**Flywheel UPS for generator-backed sites**

**Who and why**
- Data centres and process plants that already have a standby generator.
- They need a three-phase uninterruptible supply that stores its energy in a flywheel and carries the load until the generator runs.

**Electrical**
- 480 V, 60 Hz, three wires and earth; 750 kVA and 675 kW, to match the site's switchboard.
- Full load for at least 12 s after the mains fails.
- The site can feed 65 kA into a fault, behind 1,200 A class L fuses that let 80 kA peak through.
- Site cables end in NEMA lugs with 14.3 mm holes at 44.45 mm, four for a phase and two for earth. They come from above or below.

**Place**
- Indoors, 0 to 40 °C, IP20.
- At most 25 kW of heat into the room at full load.
- At most 3,700 mm wide, 1,150 mm deep and 2,250 mm high, controls included.
- At most 5,500 kg in all.
- Nothing with a footprint longer than 2,000 mm passes the corridors. Moves are by fork truck, with tines 150 x 50 mm.

**Safety and service**
- A rotor that loses its bearings stays inside the machine.
- Fingers stay clear of live parts during the site's own upkeep.
- Each door opens at least 90 degrees.
- Bearings last at least two years, and are changed with the machine in its place.

**Making**
- 100 a year.
- The maker builds switchgear and heavy electrical machines.
- Sheet parts needed only by the hundred each year can't carry press tools of their own.
- One overhead crane serves assembly.

---

**Twelve seconds of 675 kW**

The load takes 675 kW x 12 s = 8.1 MJ. At 480 V, 750 kVA is about 903 A. A fault brings 80 kA peak. These figures size the rotor, the copper and the supports.

**A fast rotor, or a heavy one**

A rotor at 3,600 rpm could run with less air drag. If it slows to about half speed, 8.1 MJ needs 156 kg m². Even at 850 mm across, about what the depth limit allows, that is 1.7 t of steel as a solid disc, and more with teeth. The rest of the plant weighs some 4.2 t, so the total passes 5,500 kg.

I run at 7,700 rpm and use the energy down to 4,000. The rotor is 720 mm across its eight teeth, 600 at their roots and 280 thick. It has 43 kg m² and weighs about 770 kg. It gives up ½ x 43 x (806² - 419²) = 10.2 MJ, or 15 s at full load. The tips move at 290 m/s, so the rotor runs in vacuum.

It is one 34CrNiMo6 forging without a through bore. At its centre the disc's own pull is about 190 MPa and the teeth add 56, together under half the yield strength of such a quenched and tempered forging. Tooth roots have 20 mm fillets; the peak stress there, and its fatigue, are still to be worked out.

**No magnets or windings on the rotor**

Permanent magnets would have to be held on at 290 m/s, and their field can't be raised as speed falls. Instead, two stationary coils magnetise the plain steel teeth, all with like polarity. More field current then makes up for falling speed.

The armature is 24 litz coils cast in epoxy, inside a ring of thin laminations. There are no iron slots, so the copper lies in the full field at 8 x 7,700 / 60 = 1,027 Hz. That calls for 0.2 mm strands. The rotor clears the epoxy by 4 mm at its rim and 3 mm underneath.

**Taking weight off the bearings**

With a horizontal shaft, the rotor's 7.5 kN would rest on the bearings all the time. I stand the shaft upright, so that magnetic pull can carry most of it. The upper pole gap is 3.8 mm and the lower 4. I estimate 2.1 kN of lift from the field and 4.8 kN from two small lift coils, set by a load sensor at the lower bearing. About a tenth of the weight stays on the bearing. These forces are still to be measured.

Each hybrid 7012 bearing sits in a cartridge held by six M10 screws. A bronze ring stands 0.3 mm off the shaft and is meant to catch it if a bearing fails. The lower cartridge drops into the 160 mm under the machine, and slides out forward once the bolted front sill is removed.

**One steel shell for three jobs**

The housing shell is 910 mm across with a 43 mm wall. It carries the magnetic flux, holds the vacuum and surrounds the rotor. The flux sets the wall: its section of 0.117 m² nearly matches the 0.121 m² of a pole face. Shell and end plates are S355, turned, with O-rings in the joints.

**Converters beside the load, not in its path**

Double conversion sends all power through two converters. At about 2% loss each, that is 27 kW, over the room's limit. I feed the load through a thyristor switch and a line inductor, and a converter beside them trims the voltage. When the mains fails the switch opens and the flywheel feeds the load through two converters on an 800 V link. I estimate 19.8 kW of loss at most. The price is that the load sees the mains frequency as it comes.

**Two cabinets that bolt together**

One frame would be 3,353 mm long and couldn't pass the corridor. I split it into a system cabinet of 1,626 and a flywheel cabinet of 1,727. Three tie bars and three fuses join their power circuits, and the flywheel cabinet's looms part at plugs. The flywheel stands low, with the converters above it.

Each base is a 15 mm plate on 100 mm channels, with fork openings of 200 x 70. Air enters through twelve filtered grilles, passes inductors, flywheel and heat sinks, and leaves through nine roof fans. About 5,000 m³/h would warm by 12 K; this flow is an estimate.

**Copper for 903 A and for 80 kA**

Main bars are 60 x 10 copper. At a 13.5 mm bolt hole, 465 mm² remain, so they carry 1.9 A/mm². Bus bars lie at a pitch of 90 mm. In a fault they push each other with 2 x 10⁻⁷ x 80,000² / 0.09 = 14 kN per metre, so they stand on M12 insulators, up to 785 mm apart. The most loaded takes about 8 kN sideways; its rated strength must be checked against that. Glass-fibre braces tie the cable pads. The pads stand edge-on, so lugs bolt to either face and cables come from either end.

**Sheet parts without press tools**

At 100 a year, posts, rails, trays, panels and doors are laser cut and folded. That asks for open channels and pans with inside bend radii close to the sheet's thickness. Frame channels are 70 x 60 x 3, with threads in their flanges on a 25 mm grid. Straight bars are sawn and drilled in jigs, and one main bar serves all six places. Heat sinks are sawn from extrusions and milled where modules sit. Only their fins and the flywheel's thin laminations are stamped, as these are needed by the ten thousand.

I buy the contactors, thyristor and transistor modules, capacitors, fuses, bearings, fans, vacuum pump, display and control devices.

**The machine goes in before its frame**

1. Weld and coat bases, frames and doors.
2. Build the flywheel upward: lower plate with its field coil, shell with laminations, armature, rotor, upper plate, then both bearing cartridges.
3. Crane it onto the open base and bolt it down. Bring the frame round it from behind.
4. Fit the filter inductor, front sill, converters and vacuum line. Fit switchgear, line inductor and controls in the other cabinet.
5. Join the cabinets. Add roofs, fans, shields, panels, doors and plinths.

**Check against the brief**

- **Rating, 750 kVA at 480 V:** to be tested; bars are sized for 903 A.
- **12 s at full load:** to be tested; the rotor stores enough for 15 s before converter losses.
- **65 kA fault:** to be tested. Thyristors are replaced after such a fault; whether the buyer agrees to that is still to be asked.
- **Cable lugs, above or below:** met for the phases; pads and earth bar have the NEMA pitch, and floor and roof have entries. The earth bar's holes lie in a level row, so earth cables must turn sideways to their lugs; room for that is to be tested, and if it is short the bar must be turned upright.
- **0 to 40 °C and 25 kW of heat:** to be tested; 19.8 kW estimated.
- **IP20, and fingers during upkeep:** to be tested. With a filter out for washing, the door's slots are 10 mm wide, with shields behind.
- **Size:** met, 3,353 x 1,026 x 2,032 mm with the key in, of 3,700 x 1,150 x 2,250.
- **Longest section:** met, 1,727 mm of 2,000.
- **Mass:** met by calculation, 4,976 kg of 5,500; the first plant is to be weighed.
- **Fork truck:** met for the tines' size. The flywheel stands 345 mm off its cabinet's middle, so the forks are loaded unevenly. The cabinet could tip, so before release its fork openings must move to lie evenly about its centre of gravity, and the base channel and plinth screw that would then stand in the way must move too.
- **Rotor stays inside:** to be tested, both the catching rings and the shell. The loads on them and on the mount bolts must be worked out first.
- **Doors:** met, 110 degrees each for the 90 asked. The two middle doors can't both open to 90 degrees at once.
- **Bearings, two years:** to be tested; I plan a change every three. If the lift coils fail, the lower bearing carries far more weight. Before release its life at that load must be worked out, and the controller must give an alarm and run the rotor down.
- **Bearing change in place:** to be tested for the lower cartridge, and not shown for the upper. That one is 125 mm tall with its screw heads, but the frame's middle rail leaves 104 mm above the machine; a way out must be found, or the rail made removable.
- **One overhead crane:** the steps need one lift at a time; its capacity is to be checked against the flywheel machine's mass.

One more hazard: the stop button stops the converters, but the 800 V link stays live until the rotor has run down, which can kill. Before release the button must also switch off the field coils, so that the link's 8.8 mF drain to 50 V through their 12 kΩ resistor in five minutes, and the shields must carry a warning to wait that long. A run-down with the full 7.5 kN on the lower bearing, longer without the field's losses to brake the rotor, and the voltage that remanence leaves, are to be tested. The model doesn't yet have this change to the button or the warning on the shields, and its fork openings, base channel and plinth screw still stand in their old places.

design.py (build123d, millimetres) builds the pieces and their assembly, and ends with product, the parts list, where each made piece names the folder of its shop programs. Its other words: bodies: what moves as one, the first standing still; joins: how the copies of a body hold; joints: a tree, each at 0 in the pose drawn; stops: copies that meet at the end of a range; loops: pins that close a linkage; order: each copy with the way it comes from, and how far; show: about six seconds of the product at work; yearly: how many are made in a year; spec: the ratings, loads, sizes and flows of such a product; drives: what moves each axis; tools: tool points with their payload; harnesses: wires and cables with their ends, holds and runs, cut to length; fills: oil, gas, sand, potting or vacuum in a vessel, not drawn. Part 1 of 7:

FILE: design.py
"""Flywheel UPS, 480 V, 750 kVA: a system cabinet (switchgear, line inductor, controls) and a flywheel cabinet
(flywheel machine, converters, filter, vacuum). The doors face +x at x = 0, y runs from the left end, z is up."""

import math

from build123d import *


# Cabinets
WIDTH_A, WIDTH_B, HEIGHT = 1626, 1727, 2032  # A: system cabinet, B: flywheel cabinet
WIDTH = WIDTH_A + WIDTH_B
MID_A, MID_B = WIDTH_A / 2, WIDTH_A + WIDTH_B / 2
SKIN = 2
PITCH = {4: 0.7, 5: 0.8, 6: 1, 8: 1.25, 10: 1.5, 12: 1.75, 16: 2, 24: 3}  # ISO 261 coarse threads
CLEAR = {4: 4.5, 5: 5.5, 6: 6.6, 8: 9, 10: 11, 12: 13.5, 16: 17.5, 24: 26}  # ISO 273 medium holes
HEXAGON = {6: (10, 4), 8: (13, 5.3), 10: (16, 6.4), 12: (18, 7.5), 24: (36, 15)}  # ISO 4017 heads
CONICAL = {6: (14, 1.5), 8: (18, 2), 10: (23, 2.5), 12: (29, 3)}  # DIN 6796 washers

# Base
SKID_H, SKID_W, SKID_T, FLOOR_T = 100, 50, 6, 15
FLOOR_Z = SKID_H + FLOOR_T
BASE_FRONT = -12
INNER_SKID = 450
FORK_AT, FORK_W, FORK_H, FORK_R = 280, 200, 70, 18  # a cabinet is lifted only by forks under its base
ANCHOR_D, ANCHOR_X, ANCHOR_IN, ANCHOR_WELL = 18, 360, 33, (58, 34)  # floor anchors M16, drilled and tightened from above through the side rails

# Plinth
PLINTH_SCREW_IN, PLINTH_SCREW_Z = 370, 58
PLINTH_STUDS = 600

# Frame
FRAME_FRONT, FRAME_DEPTH, FRAME_H = -33, 950, 1910
FRAME_BACK = FRAME_FRONT - FRAME_DEPTH
SKID_L, SKID_X = BASE_FRONT - FRAME_BACK - 2 * SKID_W, (BASE_FRONT + FRAME_BACK) / 2
FRAME_TOP = FLOOR_Z + FRAME_H
MID_X, MID_Z = FRAME_FRONT - FRAME_DEPTH / 2, FLOOR_Z + FRAME_H / 2
WEB, FLANGE, FRAME_T = 70, 60, 3
CAGE_HOLE, CAGE_ROW = 9.5, -15  # a row of square holes in each web, for cage nuts
GRID, GRID_ROW = 25, 45  # threads M6 on a grid of 25; the flanges' rows lie 45 from the web
EDGE_ROW, EDGE_TIP = SKIN + GRID_ROW, SKIN + FLANGE  # from the cabinet's end
RAIL_Z = (FLOOR_Z + WEB / 2, 990, FRAME_TOP - WEB / 2)
GUSSET, GUSSET_T, GUSSET_HOLE = 80, 6, 26
SILL_BOLT_Y, SILL_ROW, SILL_WELL = (-775, 775), 36, 24
BAYING_Z = (-700, 0, 700)  # from the frame's middle, like the next two
END_SCREW_Z = (-875, -350, 350, 875)
REAR_SCREW_Z = (75, 775)
PANEL_SCREW_Y, REAR_SCREW_Y = (-700, 0, 700), (-250, 250)  # from the cabinet's middle
PANEL_HOLE, COVER_HOLE = 7, 5

# End panels, rear panels, roofs
END_H, END_DEPTH, END_RETURN = 2 * (HEIGHT - MID_Z), FRAME_DEPTH + 3 * SKIN, 58
END_X = MID_X - SKIN / 2
REAR_INSET = 20
FAN, FAN_H, FAN_BORE, FAN_HOLES, FAN_PITCH = 290, 80, 254, 240, 500
FAN_FLANGE, FAN_OPENING, FAN_SOCKET = 1.5, 266, (-112, -112, -25)
FAN_X = (-778, -330)
ENTRY_X, ENTRY_Y, ENTRY_L, ENTRY_W = -270, 1040, 260, 340  # cable entry in floor and roof

# Doors
DOOR_BOTTOM, DOOR_DEPTH, HINGE_GAP, SEAM = 120, 25, 4, 3
DOOR_H, DOOR_Z = HEIGHT - DOOR_BOTTOM, (HEIGHT + DOOR_BOTTOM) / 2
DOOR_A, DOOR_B = ((w - SEAM) / 2 - HINGE_GAP for w in (WIDTH_A, WIDTH_B))
DOOR_SWING, DOOR_AJAR = 110, 30
PIVOT, PIN_D, ARM_H, LUG_H, THRUST_T = 9, 6, 45, 20, 2  # the pivot lies 9 inside the door's face and edge
PIN_FIT, PIN_DEEP, COLLAR_D, LUG_W, LUG_R, LUG_BORE = PIN_D + 0.03, 15, 10, 2 * (PIVOT - SKIN), 2.5, PIN_D + 0.3
HINGE_Z = (-725, 0, 725)  # upper screw of each hinge, from the frame's middle
HINGE_SCREW_Z = [z - k * GRID for z in HINGE_Z for k in (0, 1)]
STAY_X, STAY_Y, STAY_SPAN, STAY_D, STAY_BEND, STAY_HOOK = -52, 215, 420, 10, 15, 43  # the stay's long leg stands 215 from the pivot
STAY_Z = FLOOR_Z + WEB + STAY_BEND + 3
TRACK_X, TRACK_START, TRACK_W, TRACK_T, TRACK_SLOT = -15, 50, 28, 5, 11
SENSOR_Y = 4.5 * GRID  # the door sensor, from the seam
LIP_H, LIP_REACH, SEAL_FREE, SEAL_T = 1896, 14, 3, 2  # the shut door squeezes the foam by a third
LATCH_Y, LATCH_Z = 27, 870  # from the seam and from the frame's middle
LATCH_D, LATCH_GRIP, CAM_T, CAM_REACH, CAM_SLOT, CAM_TAB, CAM_RAMP = 20, 50, 4, 35, 10, 20, 2

# Grilles
MESH_A, MESH_B, MESH_H, GRILLE_PITCH, GRILLES = 596, 636, 360, 447, 4
GRILLE_BORDER, GRILLE_DEPTH, GRILLE_T, GRILLE_SCREW = 26, 8, 1, 16
GRILLE_Z = [(k - (GRILLES - 1) / 2) * GRILLE_PITCH for k in range(GRILLES)]
MESH_T, MESH_WIRE, MESH_PITCH = 1, 3, 8
FILTER_T = GRILLE_DEPTH - GRILLE_T - MESH_T
GUARD_SLOT, GUARD_PITCH, GUARD_WEB = 10, 14, 8  # the door's own slots behind each filter

# Operator's panel, from the control door's middle
BEZEL_W, BEZEL_H, BEZEL_T, BEZEL_Z = 356, 226, 12, 572
SCREEN_W, SCREEN_H, SCREEN_Y = 268, 176, -24
GLASS_LAP, GLASS_T, DISPLAY_W, DISPLAY_H, DISPLAY_DEEP = 7, 9, 246, 170, 42
BEZEL_R, BEZEL_EDGE, SCREEN_R, SWITCH_R, SWITCH_EDGE, SWITCH_NOOK, LAMP_D, BEZEL_THREAD = 8, 2, 3.5, 12, 1, 5, 8, 7.5
REBATE = (SCREEN_W + 2 * GLASS_LAP + 1, SCREEN_H + 2 * GLASS_LAP + 1, 4)
LAMPS = [(136, z) for z in (66, 22, -22, -66)]
SWITCH_H, SWITCH_Z, SWITCH_RIM, SWITCH_PITCH = 100, 368, 12, 60
DEVICES = [(k * SWITCH_PITCH, 0) for k in range(-2, 3)]
DEVICE_D, DEVICE_HOLE, BUTTON_TRAVEL = 22, 22.5, 3

# Flywheel machine; heights from the lower plate's underside
WHEEL_Y, MOUNT_H, MOUNT_D, MOUNT_R, MOUNT_THREAD, MOUNT_PILOT = 2835, 160, 90, 505, 50, (CLEAR[24] - 0.3, 10)
WHEEL_Z = FLOOR_Z + MOUNT_H
TOP_RPM, LOW_RPM, RATED_WATTS = 7700, 4000, 675000  # the rotor's 43 kg m2 give up 10.2 MJ between the two speeds
TEETH, TIP_R, ROOT_R, ROTOR_H, ROTOR_Z = 8, 360, 300, 280, 156
ROTOR_TOP = ROTOR_Z + ROTOR_H
AIR_GAP, LOWER_GAP, UPPER_GAP = 4, 4, 3.8  # by the narrower upper gap the field lifts 2.1 kN at 20 A, and 3.6 kN at most, of the rotor's 7.5
SHELL_R, SHELL_BORE, SHELL_LEDGE, STACK_BORE, STACK_SHRINK = 455, 412, 408, 378.5, 0.09
PLATE_T, SPIGOT, POLE_R, MACHINE_H = 60, 5, 230, 576
SHELL_Z, SHELL_H = PLATE_T - SPIGOT, MACHINE_H - 2 * (PLATE_T - SPIGOT)
SHELL_BOLTS, SHELL_BOLT_R, SHELL_SEAL_R = 12, 439, 422.5
BOBBIN_BORE, BOBBIN_HUB, BOBBIN_H, BOBBIN_CHEEK, LINER_T = 284, 304, 50, 3, 1
FIELD_IN, FIELD_OUT, LIFT_OUT, FIELD_H = BOBBIN_HUB + LINER_T, 397, 401, BOBBIN_H - 2 * (BOBBIN_CHEEK + LINER_T)
FIELD_TURNS, FIELD_FOIL, FIELD_AMPS = 400, (40, 0.2), 20  # both coils in series, standing by; twice that current at the end of a discharge
LIFT_TURNS, LIFT_WIRE, LIFT_AMPS = 200, 0.63, 0.7  # in series too, with the field above and against it below: 4.8 kN more, set by the bearing's load sensor
BOBBIN_SCREWS, LEAD_R, LEAD_ANGLES = 3, 350, (45, 30)  # the leads' angle in the lower plate, and in the upper
LEAD_WAY, LEAD_WAY_W, LEAD_WAY_DEEP, LEAD_NOOK, LEAD_SLOT, FEED_PITCH = (245, 403), 26, 14, 9, 86, 10
SPACER_IN, SPACER_OUT, TERMINAL_R, ARMATURE_SCREWS = 234, 282, 258, 12
RESIN, COIL_T, COILS, COIL_IN, COIL_OUT, COIL_H, LAYER = 2, 10, 24, 319, 405, 320, 12
COIL_TURNS, LITZ_WIRE, LITZ_STRANDS, COIL_AMPS, LINK_KV = 14, 0.2, 280, 130, 0.8  # eight coils in parallel make a phase: 250 V at full speed, 225 V and 1040 A at the lowest
RIM_Z, COIL_Z = 112, 129
RIM_TOP = COIL_Z + LAYER + COIL_T + RESIN
CONNECTOR_T, CONNECTOR_IN, CONNECTOR_OUT, PRIMER = 3, 325, 360, 0.04
CONNECTOR_Z = [RIM_Z + RESIN + k * (CONNECTOR_T + RESIN) for k in range(3)]
TERMINAL_ANGLES, TERMINAL_D, TUBE_D, TERMINAL_Z, TUBE_Z = (-75, -45, -15), 24, 30, -40, -20
GLAND_D, GLAND_DEEP, BUSHING_H = 38.5, 9.5, 4
PORT_ANGLES = (60, 90)  # pump and gauge
PORT_D, PORT_PITCH, PORT_THREAD = 20, 1.5, 18  # for vacuum stubs and feedthroughs
ROOT_FILLET, SHAFT_FILLET, POLE_BORE, POLE_RECESS, SPIGOT_PLAY = 20, 16, 120, 25, 0.1
SHELL_CORD, CARTRIDGE_CORD, COVER_CORD = 5, 4, 3
SHELL_THREAD, PLATE_THREAD, POST_THREAD, EYE_THREAD, SHAFT_THREAD = 32, 22, 24, 40, 34
BOBBIN_RIM, BOBBIN_SINK = LIFT_OUT + 3, (15, 8)

# Bearing cartridges; lengths from the flange's seat toward the rotor
BEARING_BORE, BEARING_OD, BEARING_B, BALL_D, BALLS = 60, 95, 18, 10.15, 20  # 7012
SEAT_TO_ROTOR = MACHINE_H - ROTOR_TOP
SEAT_Z = ROTOR_Z - SEAT_TO_ROTOR
CARTRIDGE_D, CARTRIDGE_L, CARTRIDGE_BORE, CARTRIDGE_FLANGE, CARTRIDGE_FLANGE_T = 130, 88, 82, 186, 18
CARTRIDGE_BOLTS, CARTRIDGE_BOLT_R, COVER_SCREWS, COVER_SCREW_R = 6, 82, 4, 58
SLEEVE_SEAT, SLEEVE_PLAY, SLEEVE_EDGE, SLEEVE_CORD, SLEEVE_ROOT, SLEEVE_GROOVE, SLEEVE_RINGS = 103.2, 0.1, 0.5, 2, 100, 2.6, (5, 15)
SHIM_T, SHIM_D, COVER_D, COVER_T, BACKUP_D, BACKUP_GAP = 2, 89.5, 128, 12, 66, 0.3
SLEEVE_LIP = (SHIM_D + 0.5, SHIM_T - 0.4)  # the upper bearing meets it after 0.4, and takes any upward thrust
BEARING_FLOAT, RING_PILOT = 0.7, (SLEEVE_SEAT - 0.03, 2)  # g6 in the sleeve's seat
CARTRIDGE_NOSE = CARTRIDGE_L + BEARING_FLOAT + RING_PILOT[1]
CARTRIDGE_SEAL_R, COVER_SEAL_R = 70, 46.5
SHAFT_END, TARGET_H, TARGET_D, SENSOR_R = 64, 44, 76, 30
SHOULDER_Z, END_Z = (ROTOR_H / 2 + SEAT_TO_ROTOR - back for back in (CARTRIDGE_L, SHAFT_END))  # from the rotor's middle
LANDING_D, LANDING_GAP = 100, 0.8  # the rotor's collars stand this far off the retaining rings
LANDING_Z = SHOULDER_Z - BEARING_FLOAT - COVER_T - LANDING_GAP
TARGET_T, TARGET_HUB, TARGET_BORE, TARGET_SLOT, TARGET_ROOT, PILOT_D, PILOT_H = 6, 40, 17, 12, 23, 26, 3
COVER_THREAD, PROBE_THREAD, PROBE_STUD, STUD_THREAD = 12, 11, 9, 6.5
SEAT_D, PILOT_FIT = BEARING_BORE + 0.02, PILOT_D - 0.03  # m5 and f7

# Vacuum line, ISO-KF16
KF_OD, KF_TUBE, KF_BORE, KF_WEB, KF_RIM, KF_BOLT, KF_SLOPE = 30, 20, 16, 3.9, 3, 30.5, math.tan(math.radians(15))
STUB_H, HOSE_L, VALVE_L, WELD_FLANGE_L, PIPE_TOP, PIPE_BEND = 30, 250, 80, 20, 1420, 60
PUMP_X, PUMP_L, PUMP_W, PUMP_H, PUMP_INLET, PUMP_EXHAUST, PUMP_FEET = -165, 430, 150, 250, -155, -60, (215, 105)

# Switchgear; levels from the tray's face
TRAY_X, TRAY_T, TRAY_INSET, TRAY_FOLD = -620, 4, 20, 30
TRAY_Z, TRAY_NOTCH = (118, 1080, 1953), (90, 72)  # the trays shut the rear duct from floor to roof, so that its air comes through the fins
TRAY_SCREW_Z = ((245, 645, 1020), (1120, 1520, 1895))
BAR_W, BAR_T, BAR_END, BAR_NEXT, BAR_BEND, POLE_PITCH, BUS_PITCH = 60, 10, 20, 40, 15, 110, 90
INSULATOR_H, INSULATOR_D, INSULATOR_THREAD, INSULATOR_STUD = 76, 60, 26.6, 20
SINK_H, SINK_BASE, SINK_FOOT, SINK_WALL, SINK_R, SINK_THREAD = 78, 18, 17, 6, 1, {4: 8, 6: 13}
FIN_T, FIN_H = 0.8, 59
THYRISTOR_H, THYRISTOR_HOLES, THYRISTOR_PITCH = 52, (48, 112), 45  # module 60
SHORT_END = 16  # of a bar on a thyristor: 13 of air to the next one
RISER_LEVEL = SINK_H + THYRISTOR_H
BACKFEED_Y, INPUT_Y, OUTPUT_Y, BYPASS_Y = COLUMNS = (265, 630, 995, 1360)
CONTACTOR_REACH, CONTACTOR_HOLES, LINK = 145, (110, 250), 75
UPPER_CONTACTOR_Z, OUTPUT_CONTACTOR_Z, STATIC_Z = 1505, 640, 1195
INPUT_Z = [UPPER_CONTACTOR_Z + CONTACTOR_REACH + LINK + k * BUS_PITCH for k in range(3)]
OUTPUT_Z = [OUTPUT_CONTACTOR_Z + CONTACTOR_REACH + LINK + k * BUS_PITCH for k in range(3)]
NODE_Z = [OUTPUT_CONTACTOR_Z - CONTACTOR_REACH - LINK - k * BUS_PITCH for k in range(3)]
STATIC_SINK, STATIC_FINS = (300, 210), (114, 210, 90, 2.5)  # width and length; the fins' count, length, outlet and pitch
THERMOSTAT_AT, THERMOSTAT_D = (-66, 0), 14
FUSE_HOLES, FUSE_TAG = 110, 6
TAP_LUG, TAP_REACH, FUSED_TAPS = 2, 22, {"Control fused tap": (18, 60), "Filter fused tap": (32, 95)}  # width and length of the holders
TIE_Y = WIDTH_A + 29
STAND_X, STAND_Y, STAND_L, STAND_H = TRAY_X - BAR_T, 1970, 540, 350
NEMA, NEMA_HOLE, PAD, PAD_SIDE = 44.45, 14.3, 80, 45  # NEMA four-hole pad
INPUT_PAD, OUTPUT_PAD = (190, 250), (280, 0)  # reach and drop
PAD_TAIL, OUTPUT_PAD_H, BRACE_L, BRACE_LEG, BRACE_T, BRACE_SLOT, BRACE_NOOK = 25, 240, 290, 50, 10, (BAR_T + 0.5, 20), 4.5
BRACE_Y, BRACE_Z, BRACE_ROW, BRACE_REACH = OUTPUT_Y + PAD_SIDE, (1635, 962), 28, (229, 117)  # at the input pads, and at the output pads
EARTH_Z, EARTH_L = 1500, 300

# Inductors
LIMB, LIMB_PITCH, CORE_WINDOW, CORE_GAP, CORE_Z = 110, 230, 320, 8, 10
CORE_TOP, YOKE_L = CORE_Z + 2 * LIMB + CORE_WINDOW, 2 * LIMB_PITCH + LIMB
GAP_LEDGE, AIR_DUCT, COIL_PLAY, COIL_SEAT = 6, (8, 28), 1.5, 12
LINE_STACK, FILTER_STACK, LINE_Y, FILTER_Y = 200, 140, 470, 2010
FORMER_T, WINDING_T, WINDING_H, FOIL_T, LINE_TURNS, FILTER_TURNS, RATED_AMPS = 6, 44, 280, 1.6, 10, 8, 903
LEAD_W, LEAD_SIDE, LEAD_Z, LEAD_L, LEAD_KNEE, LEAD_STEP = 50, 40, 720, 465, 125, 30
START_SIDE, START_KNEE = (LIMB - LEAD_W) / 2, 100
CLAMP_L, CLAMP_BOLTS, FOOT_HOLE, ROD_HOLE = 640, 600, 55, 22
FOOT_ANGLE, TOP_ANGLE = (80, 120, 10), (40, 80, 6)

# Converters
CONVERTER_X, CONVERTER_T = STAND_X + RISER_LEVEL - SINK_H - 30, 3
SHELF_Z = RAIL_Z[1] + WEB / 2 + CONVERTER_T
CONVERTER_Z, CONVERTER_SCREW_Z = (1032, 1640), (1070, 1345, 1595)
LEG_Y = [FILTER_Y + LEAD_SIDE + (k - 1) * LIMB_PITCH for k in range(6)]  # three utility legs, three flywheel legs
LEG_SINK, LEG_FINS, FINS_UP, LEG_Z, FIELD_Y = (156, 400), (41, 280, 130, 3.5), 60, 1400, 3185
SINK_Y = [*LEG_Y, FIELD_Y]
IGBT_H, IGBT_HOLES, IGBT_TERMINALS, IGBT_PITCH, IGBT_UP, TERMINAL_HOLE = 30, (48, 93), 28, 76, 80, 7  # module 62
LEG_MODULES = (-IGBT_PITCH / 2, IGBT_PITCH / 2)
AC_Z, MINUS_Z, PLUS_Z = (LEG_Z + IGBT_UP + k * IGBT_TERMINALS for k in (-1, 0, 1))
LINK_X, LINK_Y, LINK_L = CONVERTER_X + SINK_H + IGBT_H, (SINK_Y[0] + SINK_Y[-1]) / 2, 1480
LINK_T, LINK_FILM, STRIP_W, FILM_LAP, WASHER_ROOM, LUG_ROOM = 3, 1, 14, 13, 16, 26  # 14 of creepage from pole to pole
LINK_TAPS = FIELD_TAP, DISCHARGE_TAP = (3265, 1560), (3265, 1690)
RESISTOR_L, RESISTOR_BODY, RESISTOR_W, RESISTOR_H, RESISTOR_FOOT, RESISTOR_HOLES = 165, 129, 60, 30, 3, 147
RESISTOR_AT, SNUBBER_LUG = (LINK_X + 30, 3030), 1
CAN_D, CAN_H, CAN_TERMINALS, CAN_POST, CAN_Z, CAN_PITCH, CANS = 116, 170, 50, 11, 1720, 180, 8
CAN_BLOCK = (36, 76, 30)  # the filter capacitors' shrouded terminals
CAN_Y = [(k - (CANS - 1) / 2) * CAN_PITCH for k in range(CANS)]
BANK_X, BANK_Z, BANK_SCREW_Z = CONVERTER_X - CONVERTER_T - WEB, (1590, 1860), (1620, 1820)
DECK_Z, DECK_T, DECK_SCREW_Z, DECK_FRONT = 1850, CONVERTER_T, 1832, -110
WHEEL_BAR_W, WHEEL_BAR_Y = 40, -472
FILTER_CANS = [(-220, y) for y in (1790, 1930, 2070)]
TRANSFORMER_AT, TRANSFORMER_HOLES = (-200, 2300), (150, 170)
LINK_SUPPLY, LINK_SUPPLY_AT, LINK_SUPPLY_HOLES = (80, 166, 40), (-500, 3130), 182
CLEAT_Y, CLEAT_W, CLEAT_T, CLEAT_ROW = (1748, 3006), 60, 8, 35  # its screws, and their distance from the bars' backs

# Controls
CONTROL_X, CONTROL_Y, CONTROL_W = -200, 1388, 340
DIN_Z, DIN_START, DIN_L, DIN_H, DIN_SCREWS = (1130, 1352), (135, 140), 300, 7.5, 250
BOARD_T, BOARD_R, BOARD_HOLE, STANDOFF_H, BARB = 1.6, 2, 4.3, 10, 0.4
PEG_D, PEG_OUT, PEG_SIDE = 3, 5.82, 3.85
CONTROLLER, CONTROLLER_Z = (280, 200), 1760
INTERFACE, INTERFACE_Z = (280, 120), 1580
FIRING, FIRING_Z = (200, 160), 1250
DRIVER, DRIVER_DOWN = (140, 110), 90
FIELD_DRIVER, FIELD_DOWN = (140, 190), 100
SITE_WAYS, SITE_PITCH, EARTH_PITCH, RELAY_PITCH, SUPPLY_PITCH, POLE_W = 13, 5.2, 8.2, 5, 7.6, 17.8
RAIL_DEVICES = {  # width, height, depth, height of the nose, depth of the shoulders
    "Control breaker": (2 * POLE_W, 85, 68, 45, 44), "Rail terminal": (4 * EARTH_PITCH, 60, 42, 24, 30), "Control supply": (85, 125, 128, 110, 115),
    "Safety relay": (22.5, 100, 115, 60, 90), "End stop": (9.5, 45, 30, 20, 22), "Control fuse holder": (2 * POLE_W, 85, 62, 45, 44),
    "Site terminal strip": (SITE_WAYS * SITE_PITCH, 80, 58, 44, 46)}

# Shields before what is live, behind all four doors
SHIELD_T, SHIELD_X, SHIELD_FLANGE, SHIELD_END, SHIELD_WING, SHIELD_INSET = 2, -94, 28, 15, 90, 98
SYSTEM_SHIELD_Y, WHEEL_SHIELD_Y = (-375, 375), (-375, 575)  # their screws, from the cabinet's middle
WHEEL_WINDOWS = (392, MACHINE_H + 10), (36, MACHINE_H + 42)  # round the flywheel's housing, and round its foremost screws
LINK_SHIELD_X, LINK_SHIELD_Z, LINK_SHIELD_L = -425, 1435, 1560
GUARD_T, GUARD_FOOT, GUARD_APRON, GUARD_SCREW_Y = 1.5, 50, (184, 556), (-470, 690)  # the steel guard under the link shield
VENT, VENT_PITCH, VENT_ROWS = (120, 8), (140, 24), 6
SHIELD_HOLE = 9.5  # on shoulders of 8: the plastic is not squeezed, and grows freely as it warms

# The boards' sockets: their places, and their nets from pin 1 on
LINES, PHASES = ("L1", "L2", "L3"), "UVW"
LEGS, PATHS = (*LINES, *PHASES), ("BYPASS", "INPUT")
SWITCHES = [f"{path}_{line}" for path in PATHS for line in LINES]
COIL_NAMES, LAMP_NAMES = ("BACKFEED", "INPUT", "BYPASS", "OUTPUT"), ("ON_LINE", "BYPASS", "DISCHARGE", "ALARM")
KEY_NAMES = ("ON_LINE", "BYPASS", "RESET", "KEY")
FIRE = [*(f"FIRE_{line}" for line in LINES), "FIRE_BYPASS"]
FIRING_LINK = ["+24V_SAFE", "GND", *FIRE, "VMID", "GND", *(f"{kind}_{switch}" for kind in "VI" for switch in SWITCHES), *(f"HOT_{path}" for path in PATHS)]
SYSTEM_LINK = ["+24V", "GND", "+24V_SAFE", "GND", "CANH", "CANL"]
FIELD_LINK = ["+24V", "GND", "PWM_FIELD", "PWM_LIFT", "TEMP", "GND", "I_FIELD", "GND", "LINK_P", "LINK_N"]
HIGH_GATES, LOW_GATES = ([f"{pin}_{side}{module}" for module in "AB" for pin in "GE"] for side in "HL")
SENSOR_NETS = {"speed": ["+24V", "GND", "SPEED"], "vibration": ["IEPE", "GND"], "lower bearing": ["PT_LOWER", "GND"], "upper bearing": ["PT_UPPER", "GND"],
               "load": ["+24V", "LOAD"], "gauge": ["+24V", "GND", "GAUGE"], "valve": ["+24V", "VALVE"]}
STOP_LOOPS = ["S11", "S12", "S21", "S22"]
DOOR_NETS = {"display": ["+24V", "GND", "RS485_A", "RS485_B"], **{f"{name.lower()} lamp": ["+24V", f"LAMP_{name}"] for name in LAMP_NAMES},
             "stop": STOP_LOOPS, **{name.lower(): ["+24V", f"PRESS_{name}"] for name in KEY_NAMES}}
DRIVER_SOCKETS = {"J1": (48, -44.6, ["+24V_SAFE", "GND", "PWM_H", "PWM_L", "TEMP", "FAULT"]), "J2": (-14, 44.6, HIGH_GATES), "J3": (14, 44.6, LOW_GATES)}
FIELD_SOCKETS = {"J1": (-42, -84.6, FIELD_LINK), "J2": (4, 86, HIGH_GATES), "J3": (40, 84.6, LOW_GATES),
                 "J4": (60, -30, ["DC+", None, "FIELD"]), "J5": (64, -66, ["AUX", "AUX"])}
FIRING_SOCKETS = {**{f"J{k + 1}": (58 * (k % 3 - 1), 70 if k < 3 else -70, [f"{pin}_{switch}" for pin in ("G1", "K1", "K2", "G2")]) for k, switch in enumerate(SWITCHES)},
                  "J7": (-90, 0, [net for switch in SWITCHES for net in (f"I_{switch}", "VMID")] + [net for path in PATHS for net in (f"HOT_{path}", "GND")]),
                  "J8": (90, 0, FIRING_LINK)}
CONTROLLER_SOCKETS = {**{f"J{k + 1}": (21 * k - 20, 78, ["+24V_SAFE", "GND", f"PWM_{leg}H", f"PWM_{leg}L", f"TEMP_{leg}", "FAULT"]) for k, leg in enumerate(LEGS)},
                      "J7": (112, 78, FIELD_LINK), "J8": (128, 24, [net for leg in LEGS for net in ("+5V", "GND", f"I_{leg}")]), "J9": (128, -40, sum(SENSOR_NETS.values(), [])),
                      "J10": (-124, -70, FIRING_LINK), "J11": (22, -88, SYSTEM_LINK), "J12": (-44, 78, ["SUPPLY_C", "GND"])}
INTERFACE_SOCKETS = {"J1": (22, 50, SYSTEM_LINK), "J2": (110, -50, ["SUPPLY_A", "GND", "SUPPLY_B", "GND"]),
                     "J3": (-115, -50, [net for name in COIL_NAMES for net in (f"COIL_{name}", "GND")]), "J4": (128, 12, sum(DOOR_NETS.values(), [])),
                     "J5": (22, -50, [net for door in "AB" for net in ("+24V", "GND", f"DOOR_{door}1", f"DOOR_{door}2")]),
                     "J6": (-22, -50, ["+24V", "GND", *STOP_LOOPS, "+24V", "+24V_SAFE"]),
                     "J7": (-82, 52, [f"CONTACT{k}{pin}" for k in range(1, 9) for pin in "AB"]), "J8": (75, 52, [*(f"SITE{k}" for k in range(1, 9)), "SITE_COMMON"])}
SOCKETS = {"Gate driver board": DRIVER_SOCKETS, "Field driver board": FIELD_SOCKETS, "Firing board": FIRING_SOCKETS,
           "Controller board": CONTROLLER_SOCKETS, "Interface board": INTERFACE_SOCKETS}

# What holds the wiring
DUCTS = {"Control duct": (280, 40, 2), "Converter duct": (1480, 60, 4)}  # length, width, screws
DUCT_H, DUCT_T, DUCT_SLOT, DUCT_PITCH, DUCT_LANE = 40, 2, 8, 20, 22
POWER_DUCT_Z, SIGNAL_DUCT_Z, CONVERTER_DUCT = 1232, 1465, (2510, 1075)
GROMMET_HOLE, GROMMET_BORE, GROMMET_LIP = 50, 42, 3
PASSAGES = {"signals": (-132, CONTROLLER_Z + CONTROLLER_SOCKETS["J1"][1]), "fans": (-320, 1890), "power": (-300, 1130), "floor": (-155, 240)}  # through the partitions
TIE_SLOT, TIE_SPAN, TIE_PITCH, TIE_LANE = (7, 4), 16, 150, 30  # the frame's flanges have a pair of slots every 150, 30 from the web
SILL_TIES, WHEEL_SILL_TIES, FIELD_TIES = ([k * TIE_PITCH for k in row] for row in ((3, 2), (-3, -2, -1), (4, 2)))
TIE_MOUNT, TIE_MOUNT_H, FLOOR_MOUNTS = 28, 6, [(-260, 3160), (-608, 3100)]
DOOR_LOOM_Y, DOOR_LOOM_Z, LAMP_LOOM_Y = 1543, 1505, 1390
DOOR_MOUNTS = [(DOOR_LOOM_Y, 1470, 90), (LAMP_LOOM_Y, 1600, 90), *((y, DOOR_LOOM_Z, 0) for y in (1450, 1310, 1130))]
BOND_Y, BOND_Z, STUD_FLANGE, BOND_BOLT_Z = 50, 930, 2, MID_Z + END_SCREW_Z[1]  # a door's earth stud, from the hinged edge
UNIT_TERMINALS = {  # kind, place, way out, row, pitch
    "IGBT module": ("spade 2.8", (0, 52, 14), (0, 1, 0), (1, 0, 0), 6),
    "Thyristor module": ("spade 2.8", (16, 68, 32), (1, 0, 0), (0, 0, 1), 6),
    "Current transformer": ("screw", (0, 59, 22), (0, 1, 0), (1, 0, 0), 8),
    "Current transducer": ("screw", (0, 59, 22), (0, 1, 0), (1, 0, 0), 8),
    "Sink thermostat": ("lead", (0, THERMOSTAT_D / 2, 8), (0, 1, 0), (1, 0, 0), 3),
    **{name: ("ferrule", (0, TAP_REACH + length, TAP_LUG + width / 2), (0, 1, 0), (1, 0, 0), 1) for name, (width, length) in FUSED_TAPS.items()},
    "Contactor": ("ferrule", (146, 125, 18), (0, 1, 0), (1, 0, 0), 8),
    "Control transformer": ("ferrule", (-20, 0, 188), (-1, 0, 0), (0, 1, 0), 10),
    "Vacuum pump": ("ferrule", (133, 0, 169), (1, 0, 0), (0, 1, 0), 4),
    "Fan frame": ("pluggable 5.08 3", FAN_SOCKET, (0, 0, -1), (1, 0, 0), 5.08),
    "Field feedthrough": ("solder", (0, 0, 36), (0, 0, 1), (1, 0, 0), FEED_PITCH),
    "Discharge resistor": ("lead", (0, RESISTOR_BODY / 2, RESISTOR_H / 2), (0, 1, 0), (1, 0, 0), 12),
    "Speed sensor": ("M8 3", (0, 0, 26), (0, 0, 1), (1, 0, 0), 1),
    "Accelerometer": ("M8 3", (0, 0, 26), (0, 0, 1), (1, 0, 0), 1),
    "Temperature probe": ("M8 3", (0, 0, 24), (0, 0, 1), (1, 0, 0), 1),
    "Bearing load sensor": ("M8 3", (0, 0, 42), (0, 0, 1), (1, 0, 0), 1),
    "Vacuum gauge": ("M8 3", (0, -16.5, 70), (0, -1, 0), (1, 0, 0), 1),
    "Vacuum valve": ("lead", (-18, 50, VALVE_L / 2), (-1, 0, 0), (0, 1, 0), 1),
    "Door interlock sensor": ("M8 4", (10, 0, 14), (-1, 0, 0), (0, 1, 0), 1),
    "Touch display": ("pluggable 3.81 4", (0, -DISPLAY_H / 2, -22), (0, -1, 0), (1, 0, 0), 3.81),
    "Status lamp": ("lead", (0, 0, -28), (0, 0, -1), (0, 1, 0), 3),
    **dict.fromkeys(("Stop button body", "Push button body", "Key switch body"), ("solder", (0, 0, -38), (0, 0, -1), (1, 0, 0), 4))}
CONTACTOR_COIL = ("ferrule", (146, 125, 42), (0, 1, 0), (1, 0, 0), 10)
SUPPLY_INPUT, SUPPLY_OUTPUT = (("ferrule", (0, s * (LINK_SUPPLY[1] / 2 - 10), LINK_SUPPLY[2] + 10), (0, 0, 1), (1, 0, 0), pitch) for s, pitch in ((1, 20), (-1, 8)))
END_LENGTH = {"lead": 0, "solder": 1, "screw": 2, "ferrule": 5, "pluggable": 10, "ring": 11, "spade": 12, "Mega-Fit": 14, "M8": 30}

CUT = Mode.SUBTRACT
LOW = (Align.CENTER, Align.CENTER, Align.MIN)


# Patterns

def corners(w, h, x=0, y=0):
    return [(x + i * w / 2, y + j * h / 2) for i in (-1, 1) for j in (-1, 1)]


def polar(r, angle):
    return r * math.cos(math.radians(angle)), r * math.sin(math.radians(angle))


def circle(r, count, start=0):
    return [polar(r, start + k * 360 / count) for k in range(count)]


def poles(middle, pitch=POLE_PITCH):
    return [middle - pitch, middle, middle + pitch]


def grille_screws(width, y=0):
    return corners(width + 2 * GRILLE_SCREW, MESH_H + 2 * GRILLE_SCREW, 0, y)


def board_holes(size, x=0, y=0):
    """A hole at each corner, two more amid a long board, and one among the sockets at a tall board's right edge."""
    w, h = size[0] - 12, size[1] - 12
    return corners(w, h, x, y) + [(x, y - h / 2), (x, y + h / 2)] * (w > 200) + [(x + w / 2, y)] * (h > 170)


def sink_feet(sink, x=0, y=0):
    return corners(sink[0] + SINK_FOOT, sink[1] - 60, x, y)


def duct_screws(piece, x=0, y=0):
    length, _, count = DUCTS[piece]
    return [(x + (length - 100) * (k / (count - 1) - 0.5), y) for k in range(count)]


def gusset_bolts(width):
    return corners(FRAME_DEPTH - 2 * (FLANGE + GUSSET_HOLE), width - 2 * (EDGE_TIP + GUSSET_HOLE))


def anchors(width):
    return corners(2 * ANCHOR_X, width - 2 * (SKIN + ANCHOR_IN), SKID_X - MID_X)


def bobbin_holes(lead_angle=0):
    return circle((BOBBIN_BORE + BOBBIN_HUB) / 2, BOBBIN_SCREWS, lead_angle + 180 / BOBBIN_SCREWS)


def core_x(tray_x, stack):
    """An inductor stands with its leads against the risers."""
    return tray_x + RISER_LEVEL + 2 * BAR_T + LEAD_STEP + WINDING_T + FORMER_T + stack / 2


def fan_places(rows):
    return [(x - MID_X, y) for x in FAN_X[:rows] for y in poles(0, FAN_PITCH)]


BEZEL_SCREWS = corners(BEZEL_W - 20, BEZEL_H - 18)
SWITCH_SCREWS = corners(BEZEL_W - 60, SWITCH_H - SWITCH_RIM)
ENTRY_SCREWS = corners(ENTRY_L + 24, ENTRY_W + 24)
ROOF_RAIL_X = TRAY_X - TRAY_T
SHELF_SCREWS = [(s * (FRAME_DEPTH / 2 - GRID_ROW), y) for s in (-1, 1) for y in PANEL_SCREW_Y]
ROOF_SCREWS = [*SHELF_SCREWS, (ROOF_RAIL_X + GRID_ROW - MID_X, 0)]
LINK_SHIELD_SCREWS = [(SHIELD_FLANGE - 12, y) for y in PANEL_SCREW_Y]
GUARD_SCREWS = [(GUARD_FOOT - 12, y) for y in GUARD_SCREW_Y]
FAN_SCREWS = corners(FAN_HOLES, FAN_HOLES)[1:3]
SILL_BOLTS = [(FRAME_FRONT - SILL_ROW, MID_B + y) for y in SILL_BOLT_Y]
BRACE_BOLTS = [(s * POLE_PITCH / 2, BRACE_ROW) for s in (-1, 1)]
CLEAT_SCREWS = [(LINK_X + CLEAT_ROW, y) for y in CLEAT_Y]
LINK_SUPPLY_SCREWS = [(0, s * LINK_SUPPLY_HOLES / 2) for s in (-1, 1)]
RESISTOR_SCREWS = [(0, s * RESISTOR_HOLES / 2) for s in (-1, 1)]
MOUNTS = circle(MOUNT_R, 4, 45)
SHELL_HOLES = circle(SHELL_BOLT_R, SHELL_BOLTS)
ARMATURE_HOLES = circle(TERMINAL_R, ARMATURE_SCREWS)
CARTRIDGE_HOLES = circle(CARTRIDGE_BOLT_R, CARTRIDGE_BOLTS)
EYE_HOLES = circle(380, 3)
COVER_HOLES = circle(COVER_SCREW_R, COVER_SCREWS, 45)
PROBE_AT, STRAIN_AT = circle(CARTRIDGE_BOLT_R, CARTRIDGE_BOLTS, 180 / CARTRIDGE_BOLTS)[:2]
TERMINALS = [polar(TERMINAL_R, a) for a in TERMINAL_ANGLES]
PORTS = [polar(TERMINAL_R, a) for a in PORT_ANGLES]
WHEEL_JOINTS = [(x, y - WHEEL_BAR_W / 2 - WHEEL_Y) for (x, _), y in zip(TERMINALS, LEG_Y[3:])]
COIL_PLACES = [Pos(0, 0, COIL_Z + k % 2 * LAYER) * Rot(0, 0, (k + 0.5) * 360 / COILS) for k in range(COILS)]
CONNECTOR_PLACES = [Pos(0, 0, z) * Rot(0, 0, a) for z, a in zip(CONNECTOR_Z, TERMINAL_ANGLES)]
STAR_Z = COIL_Z + COIL_H - COIL_T
LINE_X, FILTER_X = core_x(TRAY_X, LINE_STACK), core_x(STAND_X, FILTER_STACK)
NODE_TAPS, INVERTER_TAPS = poles(LINE_Y - LEAD_SIDE, LIMB_PITCH), poles(FILTER_Y - LEAD_SIDE, LIMB_PITCH)
FUSE_Y = (BYPASS_Y - FUSE_HOLES / 2, BYPASS_Y + FUSE_HOLES / 2)
INPUT_POSTS = [p for c in COLUMNS for p in zip(poles(c), INPUT_Z)]
OUTPUT_POSTS = [p for c in COLUMNS if c != INPUT_Y for p in zip(poles(c), OUTPUT_Z)]
NODE_POSTS = [*zip(NODE_TAPS, NODE_Z), *zip(poles(OUTPUT_Y), NODE_Z), *[(y, z) for y in FUSE_Y for z in NODE_Z]]
INVERTER_POSTS = list(zip(INVERTER_TAPS, NODE_Z))
STAND_BOLTS = [(-60, y) for y in (-200, 200)]
MODULE_Y = [y + m - LINK_Y for y in SINK_Y for m in LEG_MODULES]
LINE_AT = (MID_X + PORTS[0][0], WHEEL_Y + PORTS[0][1])
PUMP_Y = LINE_AT[1] + PUMP_INLET
PIPE_Z = (WHEEL_Z + MACHINE_H + STUB_H + HOSE_L + VALVE_L + 3 * KF_WEB + WELD_FLANGE_L, SHELF_Z + PUMP_H + KF_WEB + WELD_FLANGE_L)


# Features; each works on the part that is being built

def block(x0, x1, y0, y1, z0, z1, mode=Mode.ADD):
    with Locations((x0, y0, z0)):
        Box(x1 - x0, y1 - y0, z1 - z0, align=Align.MIN, mode=mode)


def bosses(points, d, z0, z1, plane=Plane.XY, mode=Mode.ADD):
    with Locations(*[plane.location * Pos(x, y, z0) for x, y in points]):
        Cylinder(d / 2, z1 - z0, align=LOW, mode=mode)


def holes(points, d, z0, z1, plane=Plane.XY):
    bosses(points, d, z0, z1, plane, CUT)


def disc(d, z0, z1, bore=0):
    bosses([(0, 0)], d, z0, z1)
    if bore:
        holes([(0, 0)], bore, z0, z1)


def tapped(points, d, mouth, end):
    """Blind threads from the mouth to their end, with the core hole two pitches deeper."""
    holes(points, d, *sorted((mouth, end)))
    holes(points, round(d - PITCH[d], 1), *sorted((end, end + math.copysign(2 * PITCH[d], end - mouth))))


def pads(points, w, h, r, z0, z1, plane=Plane.XY, mode=Mode.ADD):
    with BuildSketch(plane.offset(z0)) as outline:
        with Locations(*points):
            RectangleRounded(w, h, r) if r else Rectangle(w, h)
    extrude(outline.sketch, z1 - z0, mode=mode)


def windows(points, w, h, r, z0, z1, plane=Plane.XY):
    pads(points, w, h, r, z0, z1, plane, CUT)


def slab(w, h, z0, z1, r=0):
    pads([(0, 0)], w, h, r, z0, z1)


def hexagon(across, z0, z1, mode=Mode.ADD):
    with BuildSketch(Plane.XY.offset(z0)) as outline:
        RegularPolygon(across / 2, 6, major_radius=False)
    extrude(outline.sketch, z1 - z0, mode=mode)


def prism(points, z0, z1, plane=Plane.XY, mode=Mode.ADD):
    with BuildSketch(plane.offset(z0)) as outline:
        Polygon(*points, align=None)
    extrude(outline.sketch, z1 - z0, dir=plane.z_dir, mode=mode)


def turned(points, mode=Mode.ADD):
    with BuildSketch(Plane.XZ) as section:
        Polygon(*points, align=None)
    revolve(section.sketch, Axis.Z, mode=mode)


def seal_section(r, cord, face, way):
    """A face groove that squeezes its O-ring by a fifth; the ring lies against the wall on the vacuum's side."""
    inner, outer, floor = r - 0.5 * cord, r + 0.7 * cord, face + way * 0.8 * cord
    return [(inner, face), (outer, face), (outer, floor), (inner, floor)]


def seal_groove(r, cord, face, way):
    turned(seal_section(r, cord, face, way), CUT)


def bent_section(line, t, r, plane):
    """The section of a strip of thickness t along a centre line with bends of inside radius r."""
    line = [Vector(*p) for p in line]
    sides = [(b - a).normalized().rotate(Axis.Z, 90) * (t / 2) for a, b in zip(line, line[1:])]
    mitres = [sides[0], *((a + b) / (1 + a.dot(b) / a.dot(a)) for a, b in zip(sides, sides[1:])), sides[-1]]
    outline = [p - m for p, m in zip(line, mitres)] + [p + m for p, m in zip(line, mitres)][::-1]
    with BuildSketch(plane) as section:
        Polygon(*[(p.X, p.Y) for p in outline], align=None)
        for p, m, a, b in zip(line[1:], mitres[1:], sides, sides[1:]):
            inward = m if a.cross(b).Z > 0 else -m
            fillet(section.vertices().sort_by_distance(p + inward)[0], r)
            fillet(section.vertices().sort_by_distance(p - inward)[0], r + t)
    return section.sketch


def bent(line, t, r, z0, z1, plane):
    extrude(bent_section(line, t, r, plane.offset(z0)), z1 - z0, dir=plane.z_dir)


def tray(w, h, t, ends=0, bottom=0, top=0, inset=0):
    """A sheet with its face on z = 0 and edges folded toward -z, at a radius of t; the folds stop inset short of the corners."""
    x, y0, y1 = w / 2 - 2 * t * bool(ends), -h / 2 + 2 * t * bool(bottom), h / 2 - 2 * t * bool(top)
    block(-x, x, y0, y1, -t, 0)
    for s, depth in ((-1, bottom), (1, top)):
        if depth:
            bent([(s * (h / 2 - 3 * t), -t / 2), (s * (h - t) / 2, -t / 2), (s * (h - t) / 2, -depth)], t, t, inset - x, x - inset, Plane.YZ)
        if ends:
            bent([(s * (w / 2 - 3 * t), -t / 2), (s * (w - t) / 2, -t / 2), (s * (w - t) / 2, -ends)], t, t, inset - y1, -y0 - inset, Plane.XZ)


def tie_slots(piece, t):
    """A pair of slots wherever a harness is tied to this sheet."""
    with BuildSketch() as slots:
        with Locations(*BRIDGES[piece]):
            with GridLocations(0, TIE_SPAN, 1, 2):
                Rectangle(*TIE_SLOT)
    extrude(slots.sketch, t, both=True, mode=CUT)


# Base and plinth

def base_plate(width):
    slab(FRAME_DEPTH, width - 2 * SKIN, 0, FLOOR_T, 2 * FRAME_T)
    holes(gusset_bolts(width), 12, 0, FLOOR_T)
    holes(anchors(width), ANCHOR_D, 0, FLOOR_T)


def make_system_base_plate():
    x, y = ENTRY_X - MID_X, ENTRY_Y - MID_A
    with BuildPart() as plate:
        base_plate(WIDTH_A)
        holes(corners(LINE_STACK + 2 * FOOT_HOLE, CLAMP_BOLTS, LINE_X - MID_X, LINE_Y - MID_A), 12, 0, FLOOR_T)
        windows([(x, y)], ENTRY_L, ENTRY_W, 20, 0, FLOOR_T)
        holes([(x + u, y + v) for u, v in ENTRY_SCREWS], 4, 0, FLOOR_T)
    return plate.part


def make_flywheel_base_plate():
    with BuildPart() as plate:
        base_plate(WIDTH_B)
        holes(corners(FILTER_STACK + 2 * FOOT_HOLE, CLAMP_BOLTS, FILTER_X - MID_X, FILTER_Y - MID_B), 12, 0, FLOOR_T)
        holes([(STAND_X + x - MID_X, STAND_Y + y - MID_B) for x, y in STAND_BOLTS], 12, 0, FLOOR_T)
        holes([(x, WHEEL_Y + y - MID_B) for x, y in MOUNTS], CLEAR[24], 0, FLOOR_T)  # for the mounts' pilots
        holes([(x - MID_X, y - MID_B) for x, y in SILL_BOLTS], 8, 0, FLOOR_T)
    return plate.part


def skid_channel(length):
    """Rolled channel along x, its back on z = 0 and its lower flange on y = 0."""
    block(-length / 2, length / 2, 0, SKID_H, 0, SKID_W)
    block(-length / 2, length / 2, SKID_T, SKID_H - SKID_T, SKID_T, SKID_W, CUT)


def plinth_screws(width):
    return [(s * (width / 2 - PLINTH_SCREW_IN), PLINTH_SCREW_Z) for s in (-1, 1)]


def base_beam(width):
    with BuildPart() as beam:
        skid_channel(width - 2 * SKIN)
        windows([(s * FORK_AT, SKID_H / 2) for s in (-1, 1)], FORK_W, FORK_H, FORK_R, 0, SKID_T)
        holes(plinth_screws(width), 8, 0, SKID_T)
    return beam.part


def make_system_base_beam():
    return base_beam(WIDTH_A)


def make_flywheel_base_beam():
    return base_beam(WIDTH_B)


def make_skid():
    with BuildPart() as skid:
        skid_channel(SKID_L)
        holes([(s * PLINTH_STUDS / 2, SKID_H / 2) for s in (-1, 1)], CLEAR[8], 0, SKID_T)
        holes([(s * ANCHOR_X, ANCHOR_IN) for s in (-1, 1)], ANCHOR_D, -SKID_H, 0, Plane.XZ)
    return skid.part


def front_plinth(width):
    with BuildPart() as cover:
        pads([(0, FLOOR_Z / 2)], width - 1, FLOOR_Z, 2, 0, SKIN)
        holes(plinth_screws(width), CLEAR[8], 0, SKIN)
    return cover.part


def make_system_plinth_cover():
    return front_plinth(WIDTH_A)


def make_flywheel_plinth_cover():
    return front_plinth(WIDTH_B)


def make_end_plinth_cover():
    height = HEIGHT - END_H - SKIN
    with BuildPart() as cover:
        pads([(0, height / 2)], BASE_FRONT - FRAME_BACK, height, 2, 0, SKIN)
    return cover.part


# Frame

def channel(length, threads=()):
    """Folded channel along x, its web on z = 0, with the same threads in both flanges."""
    tray(length, WEB, FRAME_T, bottom=FLANGE, top=FLANGE)
    count = int(length / 2 / GRID) - 2
    windows([(k * GRID, CAGE_ROW) for k in range(-count, count + 1)], CAGE_HOLE, CAGE_HOLE, 0, -FRAME_T, 0)
    ties = [s * x for x in range(TIE_PITCH, int(length / 2) - GRID, TIE_PITCH) for s in (-1, 1)]
    windows([(x, s * TIE_SPAN / 2 - TIE_LANE) for x in ties for s in (-1, 1)], *TIE_SLOT, 0, -WEB / 2, WEB / 2, Plane.XZ)
    if threads:
        holes([(x, -GRID_ROW) for x in sorted(set(threads))], 6, -WEB / 2, WEB / 2, Plane.XZ)


def make_corner_post():
    with BuildPart() as post:
        channel(FRAME_H, [*END_SCREW_Z, *HINGE_SCREW_Z, *[s * z for z in REAR_SCREW_Z for s in (-1, 1)]])
        holes([(z, 0) for z in BAYING_Z], CLEAR[8], -FRAME_T, 0)
    return post.part


def make_upright():
    with BuildPart() as upright:
        channel(FRAME_H - 2 * WEB, [z - MID_Z for row in (*TRAY_SCREW_Z, CONVERTER_SCREW_Z, BANK_SCREW_Z) for z in row])
    return upright.part


def make_side_rail():
    with BuildPart() as rail:
        channel(FRAME_DEPTH - 2 * WEB)
        windows([(s * ANCHOR_X, -ANCHOR_IN) for s in (-1, 1)], *ANCHOR_WELL, 16, -WEB / 2, WEB / 2, Plane.XZ)  # anchors' nuts below; slings for the bare frame above
    return rail.part


def cross_rail(width, threads=()):
    with BuildPart() as rail:
        channel(width - 2 * EDGE_TIP, [*PANEL_SCREW_Y, SENSOR_Y - GRID / 2, SENSOR_Y + GRID / 2, *threads])
        holes([(y, 0) for y in REAR_SCREW_Y], 6, -FRAME_T, 0)
        holes([(s * (width / 2 - HINGE_GAP - PIVOT - STAY_Y), STAY_X - FRAME_FRONT) for s in (-1, 1)], STAY_D + 0.5, -WEB / 2, WEB / 2, Plane.XZ)
        windows([(0, 0.2 - FRAME_FRONT - LATCH_GRIP - CAM_SLOT / 2)], 2 * (LATCH_Y + CAM_REACH + 4), CAM_SLOT, 2, -WEB / 2, WEB / 2, Plane.XZ)
    return rail.part


def make_system_rail():
    with BuildPart() as rail:
        add(cross_rail(WIDTH_A, [*SYSTEM_SHIELD_Y, *(CONTROL_Y - MID_A + s * DIN_SCREWS / 2 for s in (-1, 1))]))
        holes([(BRACE_Y + y - MID_A, BRACE_Z[1] + z - RAIL_Z[1]) for y, z in BRACE_BOLTS], 6, -FRAME_T, 0)
    return rail.part


def make_flywheel_rail():
    return cross_rail(WIDTH_B, WHEEL_SHIELD_Y)


def make_flywheel_sill():
    """Bolted to the base; with it out, the lower bearing cartridge slides forward on the base plate."""
    bolts = [(y, -SILL_ROW) for y in SILL_BOLT_Y]
    with BuildPart() as sill:
        add(make_flywheel_rail())
        windows([(s * (WIDTH_B / 2 - EDGE_TIP), 0) for s in (-1, 1)], 1, WEB, 0, -FLANGE, 0)  # play at the posts
        holes(bolts, CLEAR[8], 0, WEB / 2, Plane.XZ)
        holes(bolts, SILL_WELL, -WEB / 2, 0, Plane.XZ)  # for the socket
    return sill.part


def make_corner_gusset():
    with BuildPart() as gusset:
        prism([(0, 0), (GUSSET, 0), (GUSSET, 10), (10, GUSSET), (0, GUSSET)], 0, GUSSET_T)
        holes([(GUSSET_HOLE, GUSSET_HOLE)], CLEAR[12], 0, GUSSET_T)
    return gusset.part


# Panels

def make_end_panel():
    """Wraps round both posts; its screws lie behind the door and at the back."""
    with BuildPart() as panel:
        tray(END_DEPTH, END_H, SKIN, ends=END_RETURN)
        edge = END_DEPTH / 2
        holes([(z, -EDGE_ROW) for z in END_SCREW_Z], PANEL_HOLE, edge - SKIN, edge, Plane.YZ)
        holes([(s * z, -EDGE_ROW) for z in REAR_SCREW_Z for s in (-1, 1)], PANEL_HOLE, -edge, SKIN - edge, Plane.YZ)
        windows([(z, -END_RETURN) for z in HINGE_Z], ARM_H + GRID + 10, 56, 3, edge - SKIN, edge, Plane.YZ)  # room for the hinge arms
    return panel.part

def rear_screws(width):
    """From the middle of the edge where the two rear panels meet."""
    return [(s * (width / 2 - EDGE_ROW), z) for s in (-1, 1) for z in REAR_SCREW_Z] + [(y, RAIL_Z[2] - MID_Z) for y in REAR_SCREW_Y]


def rear_panel(width):
    with BuildPart() as panel:
        tray(width - 2 * REAR_INSET, FRAME_H / 2 - 1, SKIN, bottom=20, inset=EDGE_TIP - REAR_INSET + 3)
        holes([(y, z - FRAME_H / 4) for y, z in rear_screws(width)], PANEL_HOLE, -SKIN, 0)
    return panel.part


def make_system_rear_panel():
    return rear_panel(WIDTH_A)


def make_flywheel_rear_panel():
    return rear_panel(WIDTH_B)


def make_partition():
    with BuildPart() as sheet:
        slab(FRAME_DEPTH, FRAME_H, 0, SKIN, 2)
        holes([(s * (FRAME_DEPTH - WEB) / 2, z) for s in (-1, 1) for z in BAYING_Z], CLEAR[8], 0, SKIN)
        windows([(TRAY_X + INSULATOR_H - MID_X, NODE_Z[1] - MID_Z)], 120, 2 * BUS_PITCH + BAR_W + 50, 15, 0, SKIN)  # one opening for all three tie bars
        holes([(x - MID_X, z - MID_Z) for x, z in PASSAGES.values()], GROMMET_HOLE, 0, SKIN)
    return sheet.part


def roof(width, rows, entries=()):
    fans, half = fan_places(rows), FAN_OPENING / 2
    with BuildPart() as sheet:
        slab(FRAME_DEPTH, width - 4 * SKIN, 0, SKIN, 3)
        holes(ROOF_SCREWS, PANEL_HOLE, 0, SKIN)
        with BuildSketch() as opening:  # one corner is square, for the fan's socket
            Circle(half)
            Rectangle(half, half, align=Align.MAX)
            fillet(opening.vertices().sort_by_distance((-half, -half, 0))[0], 5)
        with Locations(*fans):
            add(extrude(opening.sketch, SKIN, mode=Mode.PRIVATE), mode=CUT)
        holes([(x + u, y + v) for x, y in fans for u, v in FAN_SCREWS], 4, 0, SKIN)
        for x, y in entries:
            windows([(x, y)], ENTRY_L, ENTRY_W, 20, 0, SKIN)
            holes([(x + u, y + v) for u, v in ENTRY_SCREWS], 4, 0, SKIN)
    return sheet.part


def make_system_roof():
    return roof(WIDTH_A, 1, [(ENTRY_X - MID_X, ENTRY_Y - MID_A)])


def make_flywheel_roof():
    return roof(WIDTH_B, 2)


def make_gland_plate():  # aluminium, so that no steel rings a single phase; punched on site
    with BuildPart() as plate:
        slab(ENTRY_L + 44, ENTRY_W + 44, 0, SKIN, 5)
        holes(ENTRY_SCREWS, COVER_HOLE, 0, SKIN)
    return plate.part


# Doors

def latch_holes(width):
    return [(LATCH_Y - SEAM / 2 - width / 2, MID_Z + s * LATCH_Z - DOOR_Z) for s in (1, -1)]


def door_leaf(width, latched):
    tray(width, DOOR_H, SKIN, DOOR_DEPTH, DOOR_DEPTH, DOOR_DEPTH)
    if latched:
        holes(latch_holes(width), LATCH_D + 0.4, -SKIN, 0)


def vented_door(width, mesh, latched):
    """Its slots keep fingers out while a filter is off for washing."""
    with BuildPart() as door:
        door_leaf(width, latched)
        holes([p for z in GRILLE_Z for p in grille_screws(mesh, z)], 4, -SKIN, 0)
        with Locations(*[(0, z, -SKIN) for z in GRILLE_Z]):
            with GridLocations(GUARD_PITCH, (MESH_H + GUARD_WEB) / 2, mesh // GUARD_PITCH, 2):
                Box(GUARD_SLOT, (MESH_H - GUARD_WEB) / 2, SKIN, align=LOW, mode=CUT)
    return door.part


def make_switchgear_door():
    return vented_door(DOOR_A, MESH_A, False)


def make_converter_door():
    return vented_door(DOOR_B, MESH_B, False)
